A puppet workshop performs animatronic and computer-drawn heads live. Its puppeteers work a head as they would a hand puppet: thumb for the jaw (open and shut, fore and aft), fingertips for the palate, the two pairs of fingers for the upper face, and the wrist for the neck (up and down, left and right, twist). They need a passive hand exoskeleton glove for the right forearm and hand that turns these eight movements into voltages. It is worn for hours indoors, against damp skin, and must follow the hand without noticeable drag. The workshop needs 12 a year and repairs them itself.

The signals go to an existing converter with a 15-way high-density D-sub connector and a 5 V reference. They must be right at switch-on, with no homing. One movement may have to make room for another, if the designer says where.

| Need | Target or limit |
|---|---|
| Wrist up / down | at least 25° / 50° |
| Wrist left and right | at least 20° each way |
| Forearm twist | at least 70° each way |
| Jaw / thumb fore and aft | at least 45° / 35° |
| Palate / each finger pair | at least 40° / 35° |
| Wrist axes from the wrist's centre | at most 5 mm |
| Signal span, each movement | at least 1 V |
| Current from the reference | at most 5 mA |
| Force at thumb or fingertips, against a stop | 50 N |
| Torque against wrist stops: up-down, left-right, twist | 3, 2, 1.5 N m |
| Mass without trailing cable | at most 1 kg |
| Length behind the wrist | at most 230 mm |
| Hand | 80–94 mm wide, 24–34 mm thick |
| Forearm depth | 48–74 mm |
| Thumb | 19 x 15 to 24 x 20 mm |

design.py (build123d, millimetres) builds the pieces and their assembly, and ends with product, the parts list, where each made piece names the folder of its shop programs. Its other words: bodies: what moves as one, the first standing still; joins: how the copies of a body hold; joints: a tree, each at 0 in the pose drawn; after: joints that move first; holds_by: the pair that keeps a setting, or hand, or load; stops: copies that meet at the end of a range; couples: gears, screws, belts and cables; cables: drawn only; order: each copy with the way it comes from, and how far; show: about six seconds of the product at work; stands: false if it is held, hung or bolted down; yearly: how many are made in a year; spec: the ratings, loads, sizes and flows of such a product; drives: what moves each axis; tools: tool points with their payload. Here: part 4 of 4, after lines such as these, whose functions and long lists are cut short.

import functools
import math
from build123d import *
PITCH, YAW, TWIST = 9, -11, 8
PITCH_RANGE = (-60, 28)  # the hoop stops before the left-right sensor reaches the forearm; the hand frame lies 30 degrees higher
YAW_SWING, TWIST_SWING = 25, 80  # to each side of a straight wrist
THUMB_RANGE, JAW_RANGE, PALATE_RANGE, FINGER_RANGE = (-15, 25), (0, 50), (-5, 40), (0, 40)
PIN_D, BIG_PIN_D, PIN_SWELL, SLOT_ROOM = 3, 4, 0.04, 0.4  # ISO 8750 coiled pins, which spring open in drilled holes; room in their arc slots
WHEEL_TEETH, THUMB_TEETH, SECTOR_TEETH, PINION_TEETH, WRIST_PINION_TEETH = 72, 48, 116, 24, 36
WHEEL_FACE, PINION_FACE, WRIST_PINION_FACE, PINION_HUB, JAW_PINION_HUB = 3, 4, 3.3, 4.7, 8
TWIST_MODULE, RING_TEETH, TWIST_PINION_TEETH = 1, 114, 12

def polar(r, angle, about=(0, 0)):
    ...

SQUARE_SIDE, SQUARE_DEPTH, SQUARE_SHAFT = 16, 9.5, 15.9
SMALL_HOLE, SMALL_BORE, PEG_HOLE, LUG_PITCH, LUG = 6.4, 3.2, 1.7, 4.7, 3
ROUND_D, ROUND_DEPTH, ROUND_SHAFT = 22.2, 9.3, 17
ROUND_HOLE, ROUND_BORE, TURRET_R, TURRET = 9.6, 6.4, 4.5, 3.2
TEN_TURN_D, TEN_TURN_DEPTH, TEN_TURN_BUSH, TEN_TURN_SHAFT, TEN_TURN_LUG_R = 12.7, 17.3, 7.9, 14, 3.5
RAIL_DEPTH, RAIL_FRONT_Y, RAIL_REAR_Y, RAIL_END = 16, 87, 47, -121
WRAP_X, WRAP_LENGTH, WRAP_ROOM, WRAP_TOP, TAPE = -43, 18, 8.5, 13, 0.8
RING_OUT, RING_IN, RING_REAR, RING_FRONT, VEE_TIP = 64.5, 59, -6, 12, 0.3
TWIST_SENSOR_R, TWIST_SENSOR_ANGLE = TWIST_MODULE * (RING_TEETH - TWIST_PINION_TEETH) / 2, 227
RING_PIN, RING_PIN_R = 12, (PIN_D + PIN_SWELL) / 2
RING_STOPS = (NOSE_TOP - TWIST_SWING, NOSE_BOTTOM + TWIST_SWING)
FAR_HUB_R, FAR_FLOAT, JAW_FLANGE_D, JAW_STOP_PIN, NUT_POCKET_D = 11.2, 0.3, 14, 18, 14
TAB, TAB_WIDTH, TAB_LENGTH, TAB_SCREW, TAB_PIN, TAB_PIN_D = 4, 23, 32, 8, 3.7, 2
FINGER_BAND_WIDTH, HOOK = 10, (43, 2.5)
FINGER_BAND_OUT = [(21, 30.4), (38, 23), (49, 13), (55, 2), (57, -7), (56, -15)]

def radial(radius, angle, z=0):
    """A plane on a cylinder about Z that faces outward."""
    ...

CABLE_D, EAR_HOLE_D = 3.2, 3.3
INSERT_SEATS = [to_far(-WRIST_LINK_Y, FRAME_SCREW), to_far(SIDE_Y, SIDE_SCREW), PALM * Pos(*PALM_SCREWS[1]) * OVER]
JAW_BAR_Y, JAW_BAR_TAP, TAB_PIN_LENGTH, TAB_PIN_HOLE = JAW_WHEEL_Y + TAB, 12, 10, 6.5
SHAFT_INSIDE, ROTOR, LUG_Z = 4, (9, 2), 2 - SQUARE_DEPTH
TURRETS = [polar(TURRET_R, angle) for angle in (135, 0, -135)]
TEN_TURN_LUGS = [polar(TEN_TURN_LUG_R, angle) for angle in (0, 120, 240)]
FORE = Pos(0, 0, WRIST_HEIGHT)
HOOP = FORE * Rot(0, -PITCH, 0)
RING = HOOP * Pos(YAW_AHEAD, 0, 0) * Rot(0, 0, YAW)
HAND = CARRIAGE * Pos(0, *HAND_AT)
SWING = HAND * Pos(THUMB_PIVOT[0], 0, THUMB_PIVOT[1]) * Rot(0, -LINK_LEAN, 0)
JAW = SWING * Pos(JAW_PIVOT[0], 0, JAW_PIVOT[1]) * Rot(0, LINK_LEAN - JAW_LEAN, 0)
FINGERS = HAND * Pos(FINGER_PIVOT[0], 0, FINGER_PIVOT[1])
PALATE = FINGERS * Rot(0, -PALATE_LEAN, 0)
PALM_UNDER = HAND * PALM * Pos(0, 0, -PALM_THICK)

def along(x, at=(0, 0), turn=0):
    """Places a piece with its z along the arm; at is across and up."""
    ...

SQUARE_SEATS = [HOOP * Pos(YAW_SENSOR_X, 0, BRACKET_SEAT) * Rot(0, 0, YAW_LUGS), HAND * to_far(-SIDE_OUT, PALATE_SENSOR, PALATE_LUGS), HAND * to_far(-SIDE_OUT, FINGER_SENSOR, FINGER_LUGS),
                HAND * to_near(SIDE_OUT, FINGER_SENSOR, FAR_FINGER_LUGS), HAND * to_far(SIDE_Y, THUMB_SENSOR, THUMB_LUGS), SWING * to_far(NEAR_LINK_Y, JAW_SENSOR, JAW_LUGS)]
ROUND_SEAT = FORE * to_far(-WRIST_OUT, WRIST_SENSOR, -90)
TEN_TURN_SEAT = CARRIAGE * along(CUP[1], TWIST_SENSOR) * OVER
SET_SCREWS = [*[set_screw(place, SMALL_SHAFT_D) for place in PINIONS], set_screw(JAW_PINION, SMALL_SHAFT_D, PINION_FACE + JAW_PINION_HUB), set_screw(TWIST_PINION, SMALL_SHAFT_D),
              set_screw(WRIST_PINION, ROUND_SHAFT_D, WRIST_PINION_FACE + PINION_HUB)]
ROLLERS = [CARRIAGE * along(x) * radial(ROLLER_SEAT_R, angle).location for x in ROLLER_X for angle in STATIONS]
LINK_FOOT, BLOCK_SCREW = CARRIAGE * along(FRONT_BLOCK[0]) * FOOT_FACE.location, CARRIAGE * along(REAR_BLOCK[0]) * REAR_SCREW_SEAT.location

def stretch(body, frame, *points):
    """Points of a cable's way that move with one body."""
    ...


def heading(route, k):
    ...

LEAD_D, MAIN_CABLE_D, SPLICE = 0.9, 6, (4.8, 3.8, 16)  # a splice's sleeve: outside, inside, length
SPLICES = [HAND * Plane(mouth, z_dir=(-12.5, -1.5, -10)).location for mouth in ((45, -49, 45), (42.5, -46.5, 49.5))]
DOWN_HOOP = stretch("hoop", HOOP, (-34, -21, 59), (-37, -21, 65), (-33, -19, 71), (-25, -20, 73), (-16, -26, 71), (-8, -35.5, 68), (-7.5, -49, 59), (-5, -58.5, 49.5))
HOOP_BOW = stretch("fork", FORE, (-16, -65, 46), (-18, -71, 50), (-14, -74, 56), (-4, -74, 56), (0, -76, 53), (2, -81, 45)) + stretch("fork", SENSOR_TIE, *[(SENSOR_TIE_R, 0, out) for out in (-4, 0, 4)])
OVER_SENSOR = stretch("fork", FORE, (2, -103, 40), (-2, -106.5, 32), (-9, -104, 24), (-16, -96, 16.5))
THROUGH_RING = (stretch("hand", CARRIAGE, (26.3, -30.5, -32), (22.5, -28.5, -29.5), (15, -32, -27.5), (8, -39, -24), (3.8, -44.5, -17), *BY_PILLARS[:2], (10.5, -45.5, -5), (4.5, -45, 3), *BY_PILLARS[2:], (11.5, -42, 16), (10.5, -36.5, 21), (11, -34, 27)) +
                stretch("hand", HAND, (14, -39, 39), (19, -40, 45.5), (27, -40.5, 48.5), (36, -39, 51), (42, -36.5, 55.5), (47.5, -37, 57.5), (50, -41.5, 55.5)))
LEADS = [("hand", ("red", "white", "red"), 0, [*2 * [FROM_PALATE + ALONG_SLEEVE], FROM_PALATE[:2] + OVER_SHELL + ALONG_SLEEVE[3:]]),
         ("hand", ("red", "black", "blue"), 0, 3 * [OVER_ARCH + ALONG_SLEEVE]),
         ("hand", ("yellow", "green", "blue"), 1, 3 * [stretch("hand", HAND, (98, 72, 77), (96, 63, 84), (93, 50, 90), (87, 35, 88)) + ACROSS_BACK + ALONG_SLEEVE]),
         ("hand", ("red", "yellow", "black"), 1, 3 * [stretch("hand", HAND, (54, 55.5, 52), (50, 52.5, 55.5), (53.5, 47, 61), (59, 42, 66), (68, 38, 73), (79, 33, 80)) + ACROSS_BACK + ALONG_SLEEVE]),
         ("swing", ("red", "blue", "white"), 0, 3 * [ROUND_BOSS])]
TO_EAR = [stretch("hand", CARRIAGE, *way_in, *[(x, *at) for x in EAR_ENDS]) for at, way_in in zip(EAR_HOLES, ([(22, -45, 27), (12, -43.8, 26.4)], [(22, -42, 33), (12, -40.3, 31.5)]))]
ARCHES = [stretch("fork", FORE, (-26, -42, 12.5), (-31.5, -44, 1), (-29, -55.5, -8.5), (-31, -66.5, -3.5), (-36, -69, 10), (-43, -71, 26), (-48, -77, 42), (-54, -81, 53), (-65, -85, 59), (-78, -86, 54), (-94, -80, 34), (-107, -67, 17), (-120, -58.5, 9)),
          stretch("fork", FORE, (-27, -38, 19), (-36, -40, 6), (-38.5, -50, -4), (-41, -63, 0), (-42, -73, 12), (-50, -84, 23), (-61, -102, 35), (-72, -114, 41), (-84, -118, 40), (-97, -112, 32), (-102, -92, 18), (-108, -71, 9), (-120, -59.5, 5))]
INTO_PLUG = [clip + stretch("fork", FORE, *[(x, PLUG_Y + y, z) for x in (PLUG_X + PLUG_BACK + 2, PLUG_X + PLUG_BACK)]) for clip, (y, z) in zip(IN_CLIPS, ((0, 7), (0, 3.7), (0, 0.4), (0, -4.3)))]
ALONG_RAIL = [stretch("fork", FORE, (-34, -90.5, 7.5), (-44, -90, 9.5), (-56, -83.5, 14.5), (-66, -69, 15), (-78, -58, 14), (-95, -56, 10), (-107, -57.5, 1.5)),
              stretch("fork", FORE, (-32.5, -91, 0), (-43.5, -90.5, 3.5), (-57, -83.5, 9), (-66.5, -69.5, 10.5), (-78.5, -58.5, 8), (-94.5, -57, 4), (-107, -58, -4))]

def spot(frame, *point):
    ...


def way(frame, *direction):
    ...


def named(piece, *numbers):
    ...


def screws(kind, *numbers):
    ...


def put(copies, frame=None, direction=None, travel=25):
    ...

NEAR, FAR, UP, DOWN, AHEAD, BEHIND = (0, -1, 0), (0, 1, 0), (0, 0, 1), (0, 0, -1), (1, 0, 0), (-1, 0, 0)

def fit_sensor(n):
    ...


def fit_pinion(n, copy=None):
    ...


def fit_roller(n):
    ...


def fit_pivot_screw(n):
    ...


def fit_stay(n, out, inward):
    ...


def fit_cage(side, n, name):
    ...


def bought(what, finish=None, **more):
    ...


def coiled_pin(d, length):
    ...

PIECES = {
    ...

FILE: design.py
    "Wrist stop pin": coiled_pin(BIG_PIN_D, 10), "Jaw stop pin": coiled_pin(BIG_PIN_D, JAW_STOP_PIN), "Link dowel": coiled_pin(BIG_PIN_D, 14), "Tab dowel": coiled_pin(TAB_PIN_D, TAB_PIN_LENGTH),
    "Ring stop pin": coiled_pin(PIN_D, RING_PIN), "Finger stop pin": coiled_pin(PIN_D, 18), "Wheel pin": coiled_pin(PIN_D, 2 * WHEEL_FACE),
    "Insert": bought("INSERT M3x4"), "Short insert": bought("INSERT M3x3"), "Washer": bought("ISO7089 M3"), "Plug nut": bought("ISO4032 M3"),
    **{name: bought("ISO7089 M4", "stainless steel") for name in ("Pivot washer", "Cuff washer")},
    # The wearer sets these two kinds to arm and thumb. All others are locked: by a nylon patch where they run in acetal, else by a liquid.
    "Cuff screw": bought("ISO7380 M4x8", "stainless steel"), "Slide screw": bought("ISO7380 M3x14", "stainless steel"),
    **{f"{kind} screw, thread lock": bought(size, "stainless steel") for kind, size in (
        ("Pivot", "ISO7380 M4x8"), ("Rail", "ISO7380 M4x12"), ("Clip", "ISO7380 M4x6"), ("Bar", "ISO7380 M3x10"), ("Tab", "ISO7380 M3x14"), ("Axle", "ISO7380 M4x14"),
        ("Side", "ISO10642 M3x8"), ("Frame", "ISO10642 M3x10"), ("Through", "ISO10642 M3x20"), ("Pillar", "ISO7380 M3x20"), ("Rear", "ISO7380 M3x10"))},
    **{f"{kind} screw, thread lock": bought(size, "blackened steel") for kind, size in (
        ("Link", "ISO7380 M3x8"), ("Swing", "ISO7380 M3x6"), ("Foot", "ISO7380 M3x14"), ("Disc", "ISO7380 M2.5x10"), ("Far disc", "ISO7380 M2.5x8"),
        ("Wheel", "ISO10642 M3x6"), ("Hub", "ISO10642 M3x12"), ("Set", "ISO4026 M3x3"), ("Sector", "ISO4026 M3x6"))},
}

PADS = [*named("Tip pad", 1, 2, 3, 4), "Middle pad-1"]
PINION_NAMES = [*named("Pinion", 1, 2, 3, 4, 5), "Jaw pinion-1"]
SENSED = ["left-right", "palate", "near fingers", "far fingers", "thumb", "jaw"]  # in the order of the square sensors
BODIES = {
    "fork": named("Rail", 1, 2),
    "hoop": ["Hoop-1", "Wrist wheel-1", "Wrist hub-1", "Yaw bracket-1", "Yaw block-1", "Yaw pin-1", "Square potentiometer-1", "Lock washer-1", "Panel nut-1", *named("Lead tie", 1, 2),
             *named("Short insert", 1, 2), *screws("Hub", 1, 2, 3, 4), *screws("Wheel", 7, 8, 9, 10)],
    "ring": ["Twist ring-1", "Yaw shaft-1", "Yaw sector-1", *screws("Sector", 1), *named("Ring stop pin", 1, 2)],
    "hand": ["Rear block-1", "Front block-1", "Ten-turn potentiometer-1", "Wrist link-1", "Link dowel-1", "Boss-1", "Boss cap-1", "Hand shell-1", "Hand pad-1", "Sleeve-1", "Knuckle band-1",
             "Near side plate-1", "Far side plate-1", "Palm bar-1", "Hand strap-1", "Near swing post-1", "Far swing post-1", *named("Finger post", 1, 2), *named("Finger stop pin", 1, 2),
             *named("Pillar", 1, 2), *named("Pillar shim", 1, 2), *named("Roller inner ring", 1, 2, 3, 4), *named("Spacer", 1, 2, 3, 4),
             *named("Square potentiometer", 2, 3, 4, 5), *named("Lock washer", 2, 3, 4, 5, 7), *named("Panel nut", 2, 3, 4, 5, 7), *named("Insert", 1, 2, 3),
             *named("Pivot washer", 3, 4, 5, 6), "Washer-5", *named("Lead tie", 3, 4, 5, 6), *named("Sleeve tie", 1, 2), *named("Ear tie", 1, 2, 3, 4), *named("Pillar tie", 1, 2), *named("Splice sleeve", 1, 2),
             *screws("Pillar", 1, 2), *screws("Rear", 1, 2), *screws("Through", 1), *screws("Axle", 1, 2, 3, 4), *screws("Foot", 1, 2), *screws("Frame", 1, 2, 3), *screws("Pivot", 3, 4, 5, 6),
             *screws("Swing", 1, 2, 3), *screws("Link", 7), *screws("Bar", 1, 2), *screws("Side", 1)],
    "swing": ["Disc link-1", "Far link-1", "Cross bar-1", "Thumb wheel-1", "Jaw stop pin-1", "Square potentiometer-6", "Lock washer-6", "Panel nut-6",
              *named("Wheel pin", 3, 4), *screws("Disc", 1, 2, 3, 4), *screws("Far disc", 1, 2, 3, 4)],
    "jaw": ["Jaw wheel-1", "Jaw tab-1", "Jaw post-1", "Jaw bar-1", "Thumb slide-1", "Thumb stall-1", "Stall liner-1", *named("Tab dowel", 1, 2), *named("Slide screw", 1, 2), *named("Washer", 1, 2),
            *named("Pivot washer", 7, 8), *named("Insert", 4, 5), *screws("Pivot", 7, 8), *screws("Wheel", 1, 2), *screws("Tab", 1, 2), *screws("Side", 2, 3)],
    "palate": ["Near palate lever-1", "Far palate lever-1", "Palate wheel-1", "Palate tray-1", *PADS, *named("Wheel pin", 1, 2), *named("Insert", 10, 11), *named("Washer", 3, 4), *screws("Link", 5, 6)],
    "near cage": ["Near finger cage-1", "Finger wheel-1", *named("Insert", 6, 7), *screws("Wheel", 3, 4)],
    "far cage": ["Far finger cage-1", "Finger wheel-2", *named("Insert", 8, 9), *screws("Wheel", 5, 6)],
    "up-down sensor": ["Round potentiometer shaft-1", "Wrist pinion-1", *screws("Set", 8)],
    "twist sensor": ["Ten-turn potentiometer shaft-1", "Twist pinion-1", *screws("Set", 7)],
    **{f"{axis} sensor": [f"Square potentiometer shaft-{n}", PINION_NAMES[n - 1], *screws("Set", n)] for n, axis in enumerate(SENSED, 1)},
    **{f"roller {n}": [f"Roller outer ring-{n}"] for n in (1, 2, 3, 4)},
}


def about(pose, swing):
    return [-swing - pose, swing - pose]


# The eight sensed axes: body before, body after, frame, direction, range, and the copies that meet at both ends, where these are one pair.
AXES = {
    "up-down": ("fork", "hoop", FORE, NEAR, [end - PITCH for end in PITCH_RANGE], ["Wrist wheel-1", "Wrist stop pin-1"]),
    "left-right": ("hoop", "ring", RING, UP, about(YAW, YAW_SWING), ["Yaw block-1", "Twist ring-1"]),
    "twist": ("ring", "hand", RING, AHEAD, about(TWIST, TWIST_SWING), None),
    "thumb": ("hand", "swing", SWING, NEAR, THUMB_RANGE, None),
    "jaw": ("swing", "jaw", JAW, FAR, JAW_RANGE, ["Jaw wheel-1", "Jaw stop pin-1"]),
    "palate": ("hand", "palate", FINGERS, NEAR, PALATE_RANGE, ["Palate wheel-1", "Finger stop pin-1"]),
    "near fingers": ("hand", "near cage", FINGERS, NEAR, FINGER_RANGE, ["Finger wheel-1", "Finger stop pin-1"]),
    "far fingers": ("hand", "far cage", FINGERS, NEAR, FINGER_RANGE, ["Finger wheel-2", "Finger stop pin-2"]),
}
# The fingers lie over the palate and rise before it; a thumb that swings forward with the jaw shut bites on the palate.
AFTER = {"palate": {"near fingers": FINGER_RANGE[1], "far fingers": FINGER_RANGE[1]}, "thumb": {"jaw": 22}}
# Each axis's sensor: the body that carries it, its seat, pinion, wheel and ratio.
SENSORS = {
    "up-down": ("fork", ROUND_SEAT, "Wrist pinion-1", "Wrist wheel-1", WHEEL_TEETH / WRIST_PINION_TEETH),
    "twist": ("hand", TEN_TURN_SEAT, "Twist pinion-1", "Twist ring-1", RING_TEETH / TWIST_PINION_TEETH),
    **{axis: (AXES[axis][0], SQUARE_SEATS[n], PINION_NAMES[n], driver, teeth / PINION_TEETH) for n, (axis, driver, teeth) in enumerate(zip(
        SENSED, ("Yaw sector-1", "Palate wheel-1", "Finger wheel-1", "Finger wheel-2", "Thumb wheel-1", "Jaw wheel-1"), (SECTOR_TEETH, WHEEL_TEETH, WHEEL_TEETH, WHEEL_TEETH, THUMB_TEETH, WHEEL_TEETH)))},
}

ORDER = [
    put("Hoop-1"),
    {"group": "yaw bracket", "steps": [put("Yaw bracket-1"), put(named("Short insert", 1, 2), HOOP, UP, 8), *fit_sensor(1), *fit_pinion(1)]},
    put("@yaw bracket", HOOP, DOWN, 14), put(screws("Wheel", 7, 8), HOOP, UP, 10),
    put("Wrist wheel-1", HOOP, NEAR), put(screws("Hub", 1, 2), HOOP, NEAR), put("Wrist hub-1", HOOP, FAR), put(screws("Hub", 3, 4), HOOP, FAR),
    {"group": "near rail", "steps": [
        put("Rail-1"), put("Wrist post-1", FORE, FAR, 12), *fit_stay(1, NEAR, FAR), put("Plug bracket-1", FORE, NEAR),
        put(["Rail cable clip-1", "Hand cable clip-1"], FORE, NEAR, 10), put(screws("Clip", 1, 2), FORE, NEAR, 16),
        put("Plug-1", FORE, BEHIND), put(named("Screw lock", 1, 2), FORE, BEHIND, 10), put(named("Plug nut", 1, 2), FORE, AHEAD, 14),
        {"group": "wrist plate", "steps": [put("Wrist plate-1"), put(["Round potentiometer-1", "Round potentiometer shaft-1"], FORE, NEAR), put("Large lock washer-1", FORE, FAR, 16),
                                           put("Large panel nut-1", FORE, FAR, 16), put("Wrist pinion-1", FORE, FAR, 14), put(screws("Set", 8), SET_SCREWS[7], UP, 5)]},
        put("@wrist plate", FORE, NEAR), put(screws("Link", 1, 2), FORE, NEAR, 12), put(screws("Pivot", 9), FORE, NEAR, 12), put("Wrist stop pin-1", FORE, FAR, 14)]},
    put("@near rail", FORE, NEAR, 20), *fit_pivot_screw(1),
    {"group": "far rail", "steps": [
        put("Rail-2"), put("Wrist post-2", FORE, NEAR, 12), *fit_stay(2, FAR, NEAR),
        put("Pivot cap-1", FORE, FAR), put(screws("Link", 3, 4), FORE, FAR, 12), put(screws("Pivot", 10), FORE, FAR, 12), put("Wrist stop pin-2", FORE, NEAR, 14)]},
    put("@far rail", FORE, FAR, 20), *fit_pivot_screw(2),
    {"group": "cuff", "steps": [put("Elbow bracket-1"), put("Cuff pad-1", FORE, UP, 30)]},
    put("@cuff", FORE, DOWN, 45), put(named("Cuff washer", 5, 6), FORE, NEAR, 5), put(named("Cuff screw", 1, 2), FORE, NEAR, 12), put(named("Cuff washer", 7, 8), FORE, FAR, 5), put(named("Cuff screw", 3, 4), FORE, FAR, 12),
    {"group": "hand frame", "steps": [
        put("Hand shell-1"), *[put(f"Insert-{n}", HAND * seat, UP, 8) for n, seat in enumerate(INSERT_SEATS, 1)], put("Hand pad-1", HAND, DOWN, 50), put("Sleeve-1", HAND, UP, 60), put("Knuckle band-1", HAND, UP),
        {"group": "near side", "steps": [
            put("Near side plate-1"), put(["Finger post-1", "Near swing post-1", "Finger stop pin-1"], HAND, FAR, 8), *fit_pivot_screw(5), put(screws("Swing", 1), HAND, NEAR, 10),
            *fit_sensor(2), *fit_sensor(3), *fit_pinion(2),
            {"group": "near lever", "steps": [put("Near palate lever-1"), put("Insert-10", PALATE, UP, 8), put("Palate wheel-1", HAND, FAR, 12), put(named("Wheel pin", 1, 2), HAND, FAR, 10)]},
            put("@near lever", HAND, FAR, 18), *fit_pinion(3), *fit_cage(-1, 1, "near finger cage"),
            {"group": "swing", "steps": [put("Disc link-1"), put("Jaw stop pin-1", HAND, FAR, 16), put("Cross bar-1", HAND, FAR, 10), put(screws("Disc", 1, 2, 3, 4), HAND, NEAR, 16)]},
            put("@swing", HAND, FAR, 16)]},
        put("@near side", HAND, NEAR, 150),
        {"group": "wrist link", "steps": [put("Wrist link-1"), put("Boss-1", HAND, NEAR, 8), put("Boss cap-1", HAND, NEAR, 8), put(screws("Frame", 1), HAND, NEAR, 14)]},
        put("@wrist link") | {"path": [way(HAND, 0, 35, 0), way(HAND, -120, 0, -18)]}, put(screws("Frame", 2, 3), HAND, FAR, 12), put(screws("Through", 1), HAND, NEAR, 24),
        {"group": "far side", "steps": [
            put("Far side plate-1"), put(["Finger post-2", "Finger stop pin-2"], HAND, NEAR, 8), put("Far swing post-1", HAND, FAR, 8), *fit_pivot_screw(6), put(screws("Swing", 2), HAND, NEAR, 10),
            *fit_sensor(4), *fit_sensor(5),
            {"group": "far link", "steps": [put("Far link-1"), put("Thumb wheel-1", HAND, FAR, 8), put(named("Wheel pin", 3, 4), HAND, FAR, 10)]},
            put("@far link", HAND, FAR, 16), put("Washer-5", HAND, FAR, 5), put(screws("Swing", 3), HAND, FAR, 10), *fit_pinion(4), *fit_pinion(5),
            {"group": "far lever", "steps": [put("Far palate lever-1"), put("Insert-11", PALATE, UP, 8)]},
            put("@far lever", HAND, NEAR, 18), *fit_cage(1, 2, "far finger cage")]},
        put("@far side", HAND, FAR, 75), put(screws("Side", 1), HAND, FAR, 12), put(screws("Far disc", 1, 2, 3, 4), HAND, FAR, 12),
        put("Palm bar-1") | {"path": [way(PALM_UNDER, 0, 0, -14), way(PALM_UNDER, 0, -145, 0)]}, put(screws("Bar", 1, 2), PALM_UNDER, DOWN, 14),
        *fit_sensor(6), *fit_pinion(6, "Jaw pinion-1"),
        {"group": "jaw", "steps": [
            put("Jaw bar-1"), put("Jaw tab-1", JAW, NEAR), put(named("Tab dowel", 1, 2), JAW, NEAR, 14), put(screws("Tab", 1, 2), JAW, NEAR, 18), put("Jaw post-1", JAW, NEAR, 8), *fit_pivot_screw(7),
            put("Jaw wheel-1", JAW, NEAR), put(screws("Wheel", 1, 2), JAW, NEAR, 10),
            {"group": "stall", "steps": [put("Thumb stall-1"), put(named("Insert", 4, 5), JAW, DOWN, 8), put("Stall liner-1", JAW, BEHIND, 40), put("Thumb slide-1", JAW, DOWN, 8), put(screws("Side", 2, 3), JAW, DOWN, 12)]},
            put("@stall", JAW, UP, 10), put(named("Washer", 1, 2), JAW, DOWN, 5), put(named("Slide screw", 1, 2), JAW, DOWN, 18)]},
        put("@jaw", HAND, FAR, 20), *fit_pivot_screw(8),
        {"group": "tray", "steps": [put("Palate tray-1"), *[put(copy, PALATE, (-1, 0, 0.5), 8) for copy in PADS]]},
        put("@tray", PALATE, AHEAD, 55), put(named("Washer", 3, 4), PALATE, UP, 5), put(screws("Link", 5, 6), PALATE, UP, 12)]},
    {"group": "ring", "steps": [
        put("Twist ring-1"), *[put(f"Ring stop pin-{n}", RING * along(0) * radial(RING_OUT, angle).location, UP, 14) for n, angle in enumerate(RING_STOPS, 1)],
        {"group": "rear carriage", "steps": [
            put("Rear block-1"), put(screws("Link", 7), BLOCK_SCREW, UP, 12), put(named("Pillar", 1, 2), HAND, AHEAD), put(screws("Rear", 1, 2), HAND, BEHIND, 20), *fit_roller(1), *fit_roller(2),
            put(["Ten-turn potentiometer-1", "Ten-turn potentiometer shaft-1"], HAND, AHEAD, 40), *[put(f"{piece}-7", HAND, BEHIND, 25) for piece in ("Lock washer", "Panel nut")]]},
        # The carriage enters the ring off centre, so that the twist sensor passes the rib; then it moves out, and its rollers go onto the rear edge.
        put("@rear carriage") | {"path": [way(HAND, -2.5, 0, 0), way(HAND, 0, *polar(-2, TWIST_SENSOR_ANGLE)), way(HAND, -45, 0, 0)]}, put(named("Pillar shim", 1, 2), HAND, AHEAD, 5),
        {"group": "front carriage", "steps": [put("Front block-1"), *fit_roller(3), *fit_roller(4)]},
        put("@front carriage", HAND, AHEAD), put(screws("Pillar", 1, 2), HAND, AHEAD, 24),
        put("Twist pinion-1", HAND, BEHIND), put(screws("Set", 7), SET_SCREWS[6], UP, 10),
        put("@hand frame") | {"path": [way(HAND, 0, 2, 0), way(HAND, 60, 0, 0)]}, put("Link dowel-1", HAND, NEAR, 18), put(screws("Foot", 1, 2), HAND, NEAR, 18),
        {"group": "yaw block", "steps": [put("Yaw block-1"), put("Yaw pin-1", HOOP, UP, 10)]},
        put("@yaw block", HOOP, DOWN, 12)]},
    put("@ring", HOOP, AHEAD, 70), put(screws("Wheel", 9, 10), HOOP, DOWN, 10), put("Yaw shaft-1", RING, UP, 22),
    put("Yaw sector-1", RING, UP, 12), put(screws("Sector", 1), RING, FAR, 16),
    put(["Forearm strap-1", *named("Elbow strap", 1, 2), "Hand strap-1"]) | {"in_place": "threaded"}, put("Splice wrap-1") | {"in_place": "wound"}, put(named("Splice sleeve", 1, 2)) | {"in_place": "threaded"},
    put([*named("Lead tie", 1, 2, 3, 4, 5, 6), *named("Sleeve tie", 1, 2), *named("Ear tie", 1, 2, 3, 4), *named("Pillar tie", 1, 2), "Sensor tie-1", "Cable tie-1"]) | {"in_place": "tied"},
]
INSERTED = ["Hand shell"] * 3 + ["Thumb stall"] * 2 + ["Near finger cage"] * 2 + ["Far finger cage"] * 2 + ["Near palate lever", "Far palate lever"]

INSULATION = {"red": "#b3202a", "white": "#e8e6e0", "blue": "#1d4fb4", "black": "#18181a", "yellow": "#dcc01e", "green": "#2c8a4a", "grey": "#7f8794"}


def terminals(body, seat, k):
    """The start of a lead at a square sensor's terminal."""
    return stretch(body, seat, *[(SQUARE_SIDE / 2 + LUG + out, k * across, LUG_Z) for out, across in ((0, LUG_PITCH), (5, 0.7 * LUG_PITCH))])


def into_splice(cable):
    return stretch("hand", SPLICES[cable], (0, 0, -1.5), (0, 0, SPLICE[2] / 2))


def into_tape(cable):
    return stretch("fork", FORE, (WRAP_X + WRAP_LENGTH + 0.5, -RAIL_FRONT_Y - 3, WRAP_TOP - 4)) + ALONG_RAIL[cable][:1]


def round_rail(out):
    """A jumper between the two cables under the tape; its spare length is wound round the rail at the front end of the tape, and loops out beside the rail at the rear end."""
    front, rear = WRAP_X + WRAP_LENGTH + out, WRAP_X - out
    return ALONG_RAIL[0][:1] + stretch("fork", FORE, (front - 3, -88, 10), (front, -84.5, 10), (front, -81.5, 5), (front, -81.5, -5), (front, -85, -10), (front + 1, -91, -7), (front + 1.5, -93, -1), (front - 1, -93.3, 4),
                                       (front - 7, -93.3, 5), (rear + 7, -93.3, 5), (rear + 1, -94, 3.5), (rear - 1, -94.5, -2), (rear + 1.5, -92, -6), (rear + 7, -90.5, -5)) + ALONG_RAIL[1][:1]


def routes():
    """Every lead and cable: diameter, colour, way."""
    for k, colour in enumerate(("red", "white", "blue"), -1):
        yield LEAD_D, colour, terminals("hoop", SQUARE_SEATS[0], k) + DOWN_HOOP + HOOP_BOW + OVER_SENSOR + into_tape(0)
    for (x, y), colour in zip(TURRETS, ("black", "white", "red")):
        yield LEAD_D, colour, stretch("fork", ROUND_SEAT, (x, y, 0.3 - ROUND_DEPTH - TURRET), (x + 4, 0.8 * y, -ROUND_DEPTH - TURRET - 0.5)) + stretch("fork", FORE, (-4, -102.5, 13), (-13, -97, 10)) + into_tape(1)
    for colour, out in (("yellow", 1.2), ("green", 2.3)):
        yield LEAD_D, colour, round_rail(out)
    for seat, (body, colours, cable, ways) in zip(SQUARE_SEATS[1:], LEADS):
        for k, (colour, route) in enumerate(zip(colours, ways), -1):
            yield LEAD_D, colour, terminals(body, seat, k) + route + into_splice(cable)
    for at, colour in zip(TEN_TURN_LUGS, ("red", "yellow", "green")):
        yield LEAD_D, colour, stretch("hand", TEN_TURN_SEAT, (*at, -TEN_TURN_DEPTH - 2), (0.7 * at[0] + 1.2, 0.7 * at[1] - 1.2, -TEN_TURN_DEPTH - 3)) + THROUGH_RING + into_splice(1)
    for place, to_ear, arch, end in zip(SPLICES, TO_EAR, ARCHES, INTO_PLUG):
        yield CABLE_D, "grey", stretch("hand", place, (0, 0, SPLICE[2] / 2), (0, 0, SPLICE[2])) + to_ear + arch + end
    for route, d, end in zip(ALONG_RAIL, (CABLE_D, MAIN_CABLE_D), INTO_PLUG[2:]):
        yield d, "grey", route + end


def loom():
    """Leads that share a point lie side by side there, in a round bundle."""
    cables, taken = [], []
    for d, colour, route in routes():
        through = []
        for k, (body, point) in enumerate(route):
            ahead, place = heading(route, k), taken.count((d, *point))
            taken.append((d, *point))
            across = ahead.cross(Vector(-1, 3, 1)).normalized()
            u, v = polar(0.55 * d * math.sqrt(place), 137.5 * place)
            through.append([body, [round(c, 2) for c in point + across * u + ahead.cross(across) * v], [round(c, 3) for c in ahead]])
        cables.append({"d": d, "finish": f"{INSULATION[colour]} plastic", "through": through})
    return cables


product = {
    "name": "Puppeteer's hand exoskeleton rig, worn on the forearm",
    "yearly": 12,
    "pieces": PIECES,
    "bodies": BODIES,
    "joins": [
        *[[f"{piece}-{n}", f"Rail-{n}", "press"] for piece in ("Wrist post", "Wrist stop pin") for n in (1, 2)], ["Jaw stop pin-1", "Disc link-1", "press"],
        *[[copy, f"{side} side plate-1", "press"] for n, side in enumerate(("Near", "Far"), 1) for copy in (f"Finger post-{n}", f"{side} swing post-1", f"Finger stop pin-{n}")],
        ["Finger stop pin-1", "Wrist link-1", "press"], ["Link dowel-1", "Wrist link-1", "press"], ["Link dowel-1", "Front block-1", "press"],
        *[[pin, copy, "press"] for pin in named("Tab dowel", 1, 2) for copy in ("Jaw tab-1", "Jaw bar-1")],
        *[[copy, "Twist ring-1", "press"] for copy in ("Yaw shaft-1", *named("Ring stop pin", 1, 2))], ["Yaw pin-1", "Yaw block-1", "press"],
        *[[pin, copy, "press"] for pin in named("Wheel pin", 1, 2) for copy in ("Palate wheel-1", "Near palate lever-1")],
        *[[pin, copy, "press"] for pin in named("Wheel pin", 3, 4) for copy in ("Thumb wheel-1", "Far link-1")],
        *[[f"Insert-{n}", f"{piece}-1", "press"] for n, piece in enumerate(INSERTED, 1)], *[[copy, "Yaw bracket-1", "press"] for copy in named("Short insert", 1, 2)],  # knurled, and melted in with a hot iron
        ["Sleeve-1", "Hand shell-1", "glue"], ["Knuckle band-1", "Hand shell-1", "glue"], *[[copy, "Palate tray-1", "glue"] for copy in PADS],
        ["Cuff pad-1", "Elbow bracket-1", "glue"], ["Hand pad-1", "Hand shell-1", "glue"], ["Stall liner-1", "Thumb stall-1", "glue"], ["Sensor tie-1", "Round potentiometer-1", "tie"],
        *[[f"Elbow pad-{n}", f"Elbow stay-{n}", "glue"] for n in (1, 2)], *[[f"Pillar tie-{n}", f"Pillar-{n}", "tie"] for n in (1, 2)],
        # Each end of a strap passes a slot and hooks back on the strap, to be undone by hand
        *[[strap, f"{plate}-{n}", "tie"] for strap, plate in (("Forearm strap-1", "Hanger"), ("Elbow strap-1", "Elbow stay"), ("Elbow strap-2", "Elbow stay")) for n in (1, 2)], ["Hand strap-1", "Palm bar-1", "tie"],
        *[[knot, "Hoop-1", "tie"] for knot in named("Lead tie", 1, 2)],  # the cord's tails are knotted through the nearest hole
        ["Splice wrap-1", "Rail-1", "glue"],  # wound tight on its own adhesive; it grips its two cables too
    ],
    "joints": [
        *[{"name": name, "type": "hinge", "on": on, "moves": moves, "at": spot(frame, 0, 0, 0), "axis": way(frame, *axis), "range": list(limits), "holds_by": "hand", **({"after": AFTER[name]} if name in AFTER else {})}
          for name, (on, moves, frame, axis, limits, _) in AXES.items()],
        # Each pinion is locked with joint and sensor at mid-travel, so no sensor reaches its own ends.
        *[{"name": f"{name} sensor", "type": "hinge", "on": on, "moves": f"{name} sensor", "at": spot(seat, 0, 0, 0), "axis": way(AXES[name][2], *AXES[name][3])} for name, (on, seat, *_) in SENSORS.items()],
        *[{"name": f"roller {n}", "type": "hinge", "on": "hand", "moves": f"roller {n}", "at": spot(place, 0, 0, 0), "axis": way(place, *UP)} for n, place in enumerate(ROLLERS, 1)],
    ],
    "stops": [  # up-down and palate have a second pin and slot on the other side; one is listed
        *[{"joint": name, "at": end, "between": pair} for name, (*_, limits, pair) in AXES.items() if pair for end in limits],
        *[{"joint": "twist", "at": end, "between": ["Rear block-1", f"Ring stop pin-{n}"]} for n, end in enumerate(AXES["twist"][4], 1)],
        *[{"joint": "thumb", "at": end, "between": pair} for end, pair in zip(THUMB_RANGE, (["Cross bar-1", "Boss-1"], ["Disc link-1", "Palm bar-1"]))],
    ],
    "couples": [{"follows": f"{name} sensor", "drive": name, "ratio": -ratio, "between": [follower, driver]} for name, (_, _, follower, driver, ratio) in SENSORS.items()],
    "drives": [],  # the puppeteer's hand moves every axis

    "tools": [{"on": "Near finger cage-1", "at": spot(FINGERS, FINGER_BAND_OUT[4][0], -FINGER_BAND_WIDTH / 2, FINGER_BAND_OUT[4][1]), "payload_kg": 0}],  # the fingertips; it carries nothing
    # One rail: the controller's 5 V reference, 4 mA in all, comes in at the DE-15 plug (pins 9 to 11, return on 12 to 15, screens on its shell).
    # Each of the eight 10 kOhm potentiometers has three leads of 28 AWG: reference, wiper and return, 0.5 mA.
    # They are spliced to four screened cables, each with reference and return; the wipers reach pins 1 to 8. Under the tape: left-right to one, up-down to the other.
    # In the two sleeves on the hand: palate, near fingers and jaw to one; far fingers, thumb and twist to the other. No motor, brake or board is on the rig.
    "cables": loom(),
    "order": ORDER,  # leads are soldered to each sensor before it goes in, and are run and spliced last
    "show": [
        {"move": {"jaw": 45, "up-down": 12}, "seconds": 0.7},
        {"move": {"jaw": 5, "left-right": 30, "up-down": -10}, "seconds": 0.8},
        {"move": {"jaw": 40, "near fingers": 40, "far fingers": 40, "palate": 30, "twist": -45}, "seconds": 1},
        {"move": {"jaw": 25, "thumb": 20, "palate": 0, "near fingers": 5, "left-right": 5}, "seconds": 0.9},
        {"move": {"thumb": -12, "near fingers": 35, "far fingers": 5, "twist": 35, "up-down": 18}, "seconds": 1.2},
        {"move": {"jaw": 50, "thumb": 0, "up-down": -40, "twist": 0}, "seconds": 1},
        {"move": {"jaw": 0, "near fingers": 0, "far fingers": 0, "up-down": 0, "left-right": 0}, "seconds": 0.8},
    ],
    "stands": False,
    "spec": {"grams": 860, "volts": 5,
             # A hand's full force against the stops: thumb, fingertips and wrist.
             "loads": [{"on": "Thumb stall-1", "newtons": 50, "way": way(JAW, *UP)}, {"on": "Palate tray-1", "newtons": 50, "way": way(PALATE, *DOWN)},
                       *[{"joint": name, "newton_metres": torque} for name, torque in (("up-down", 3), ("left-right", 2), ("twist", 1.5))]]},
}
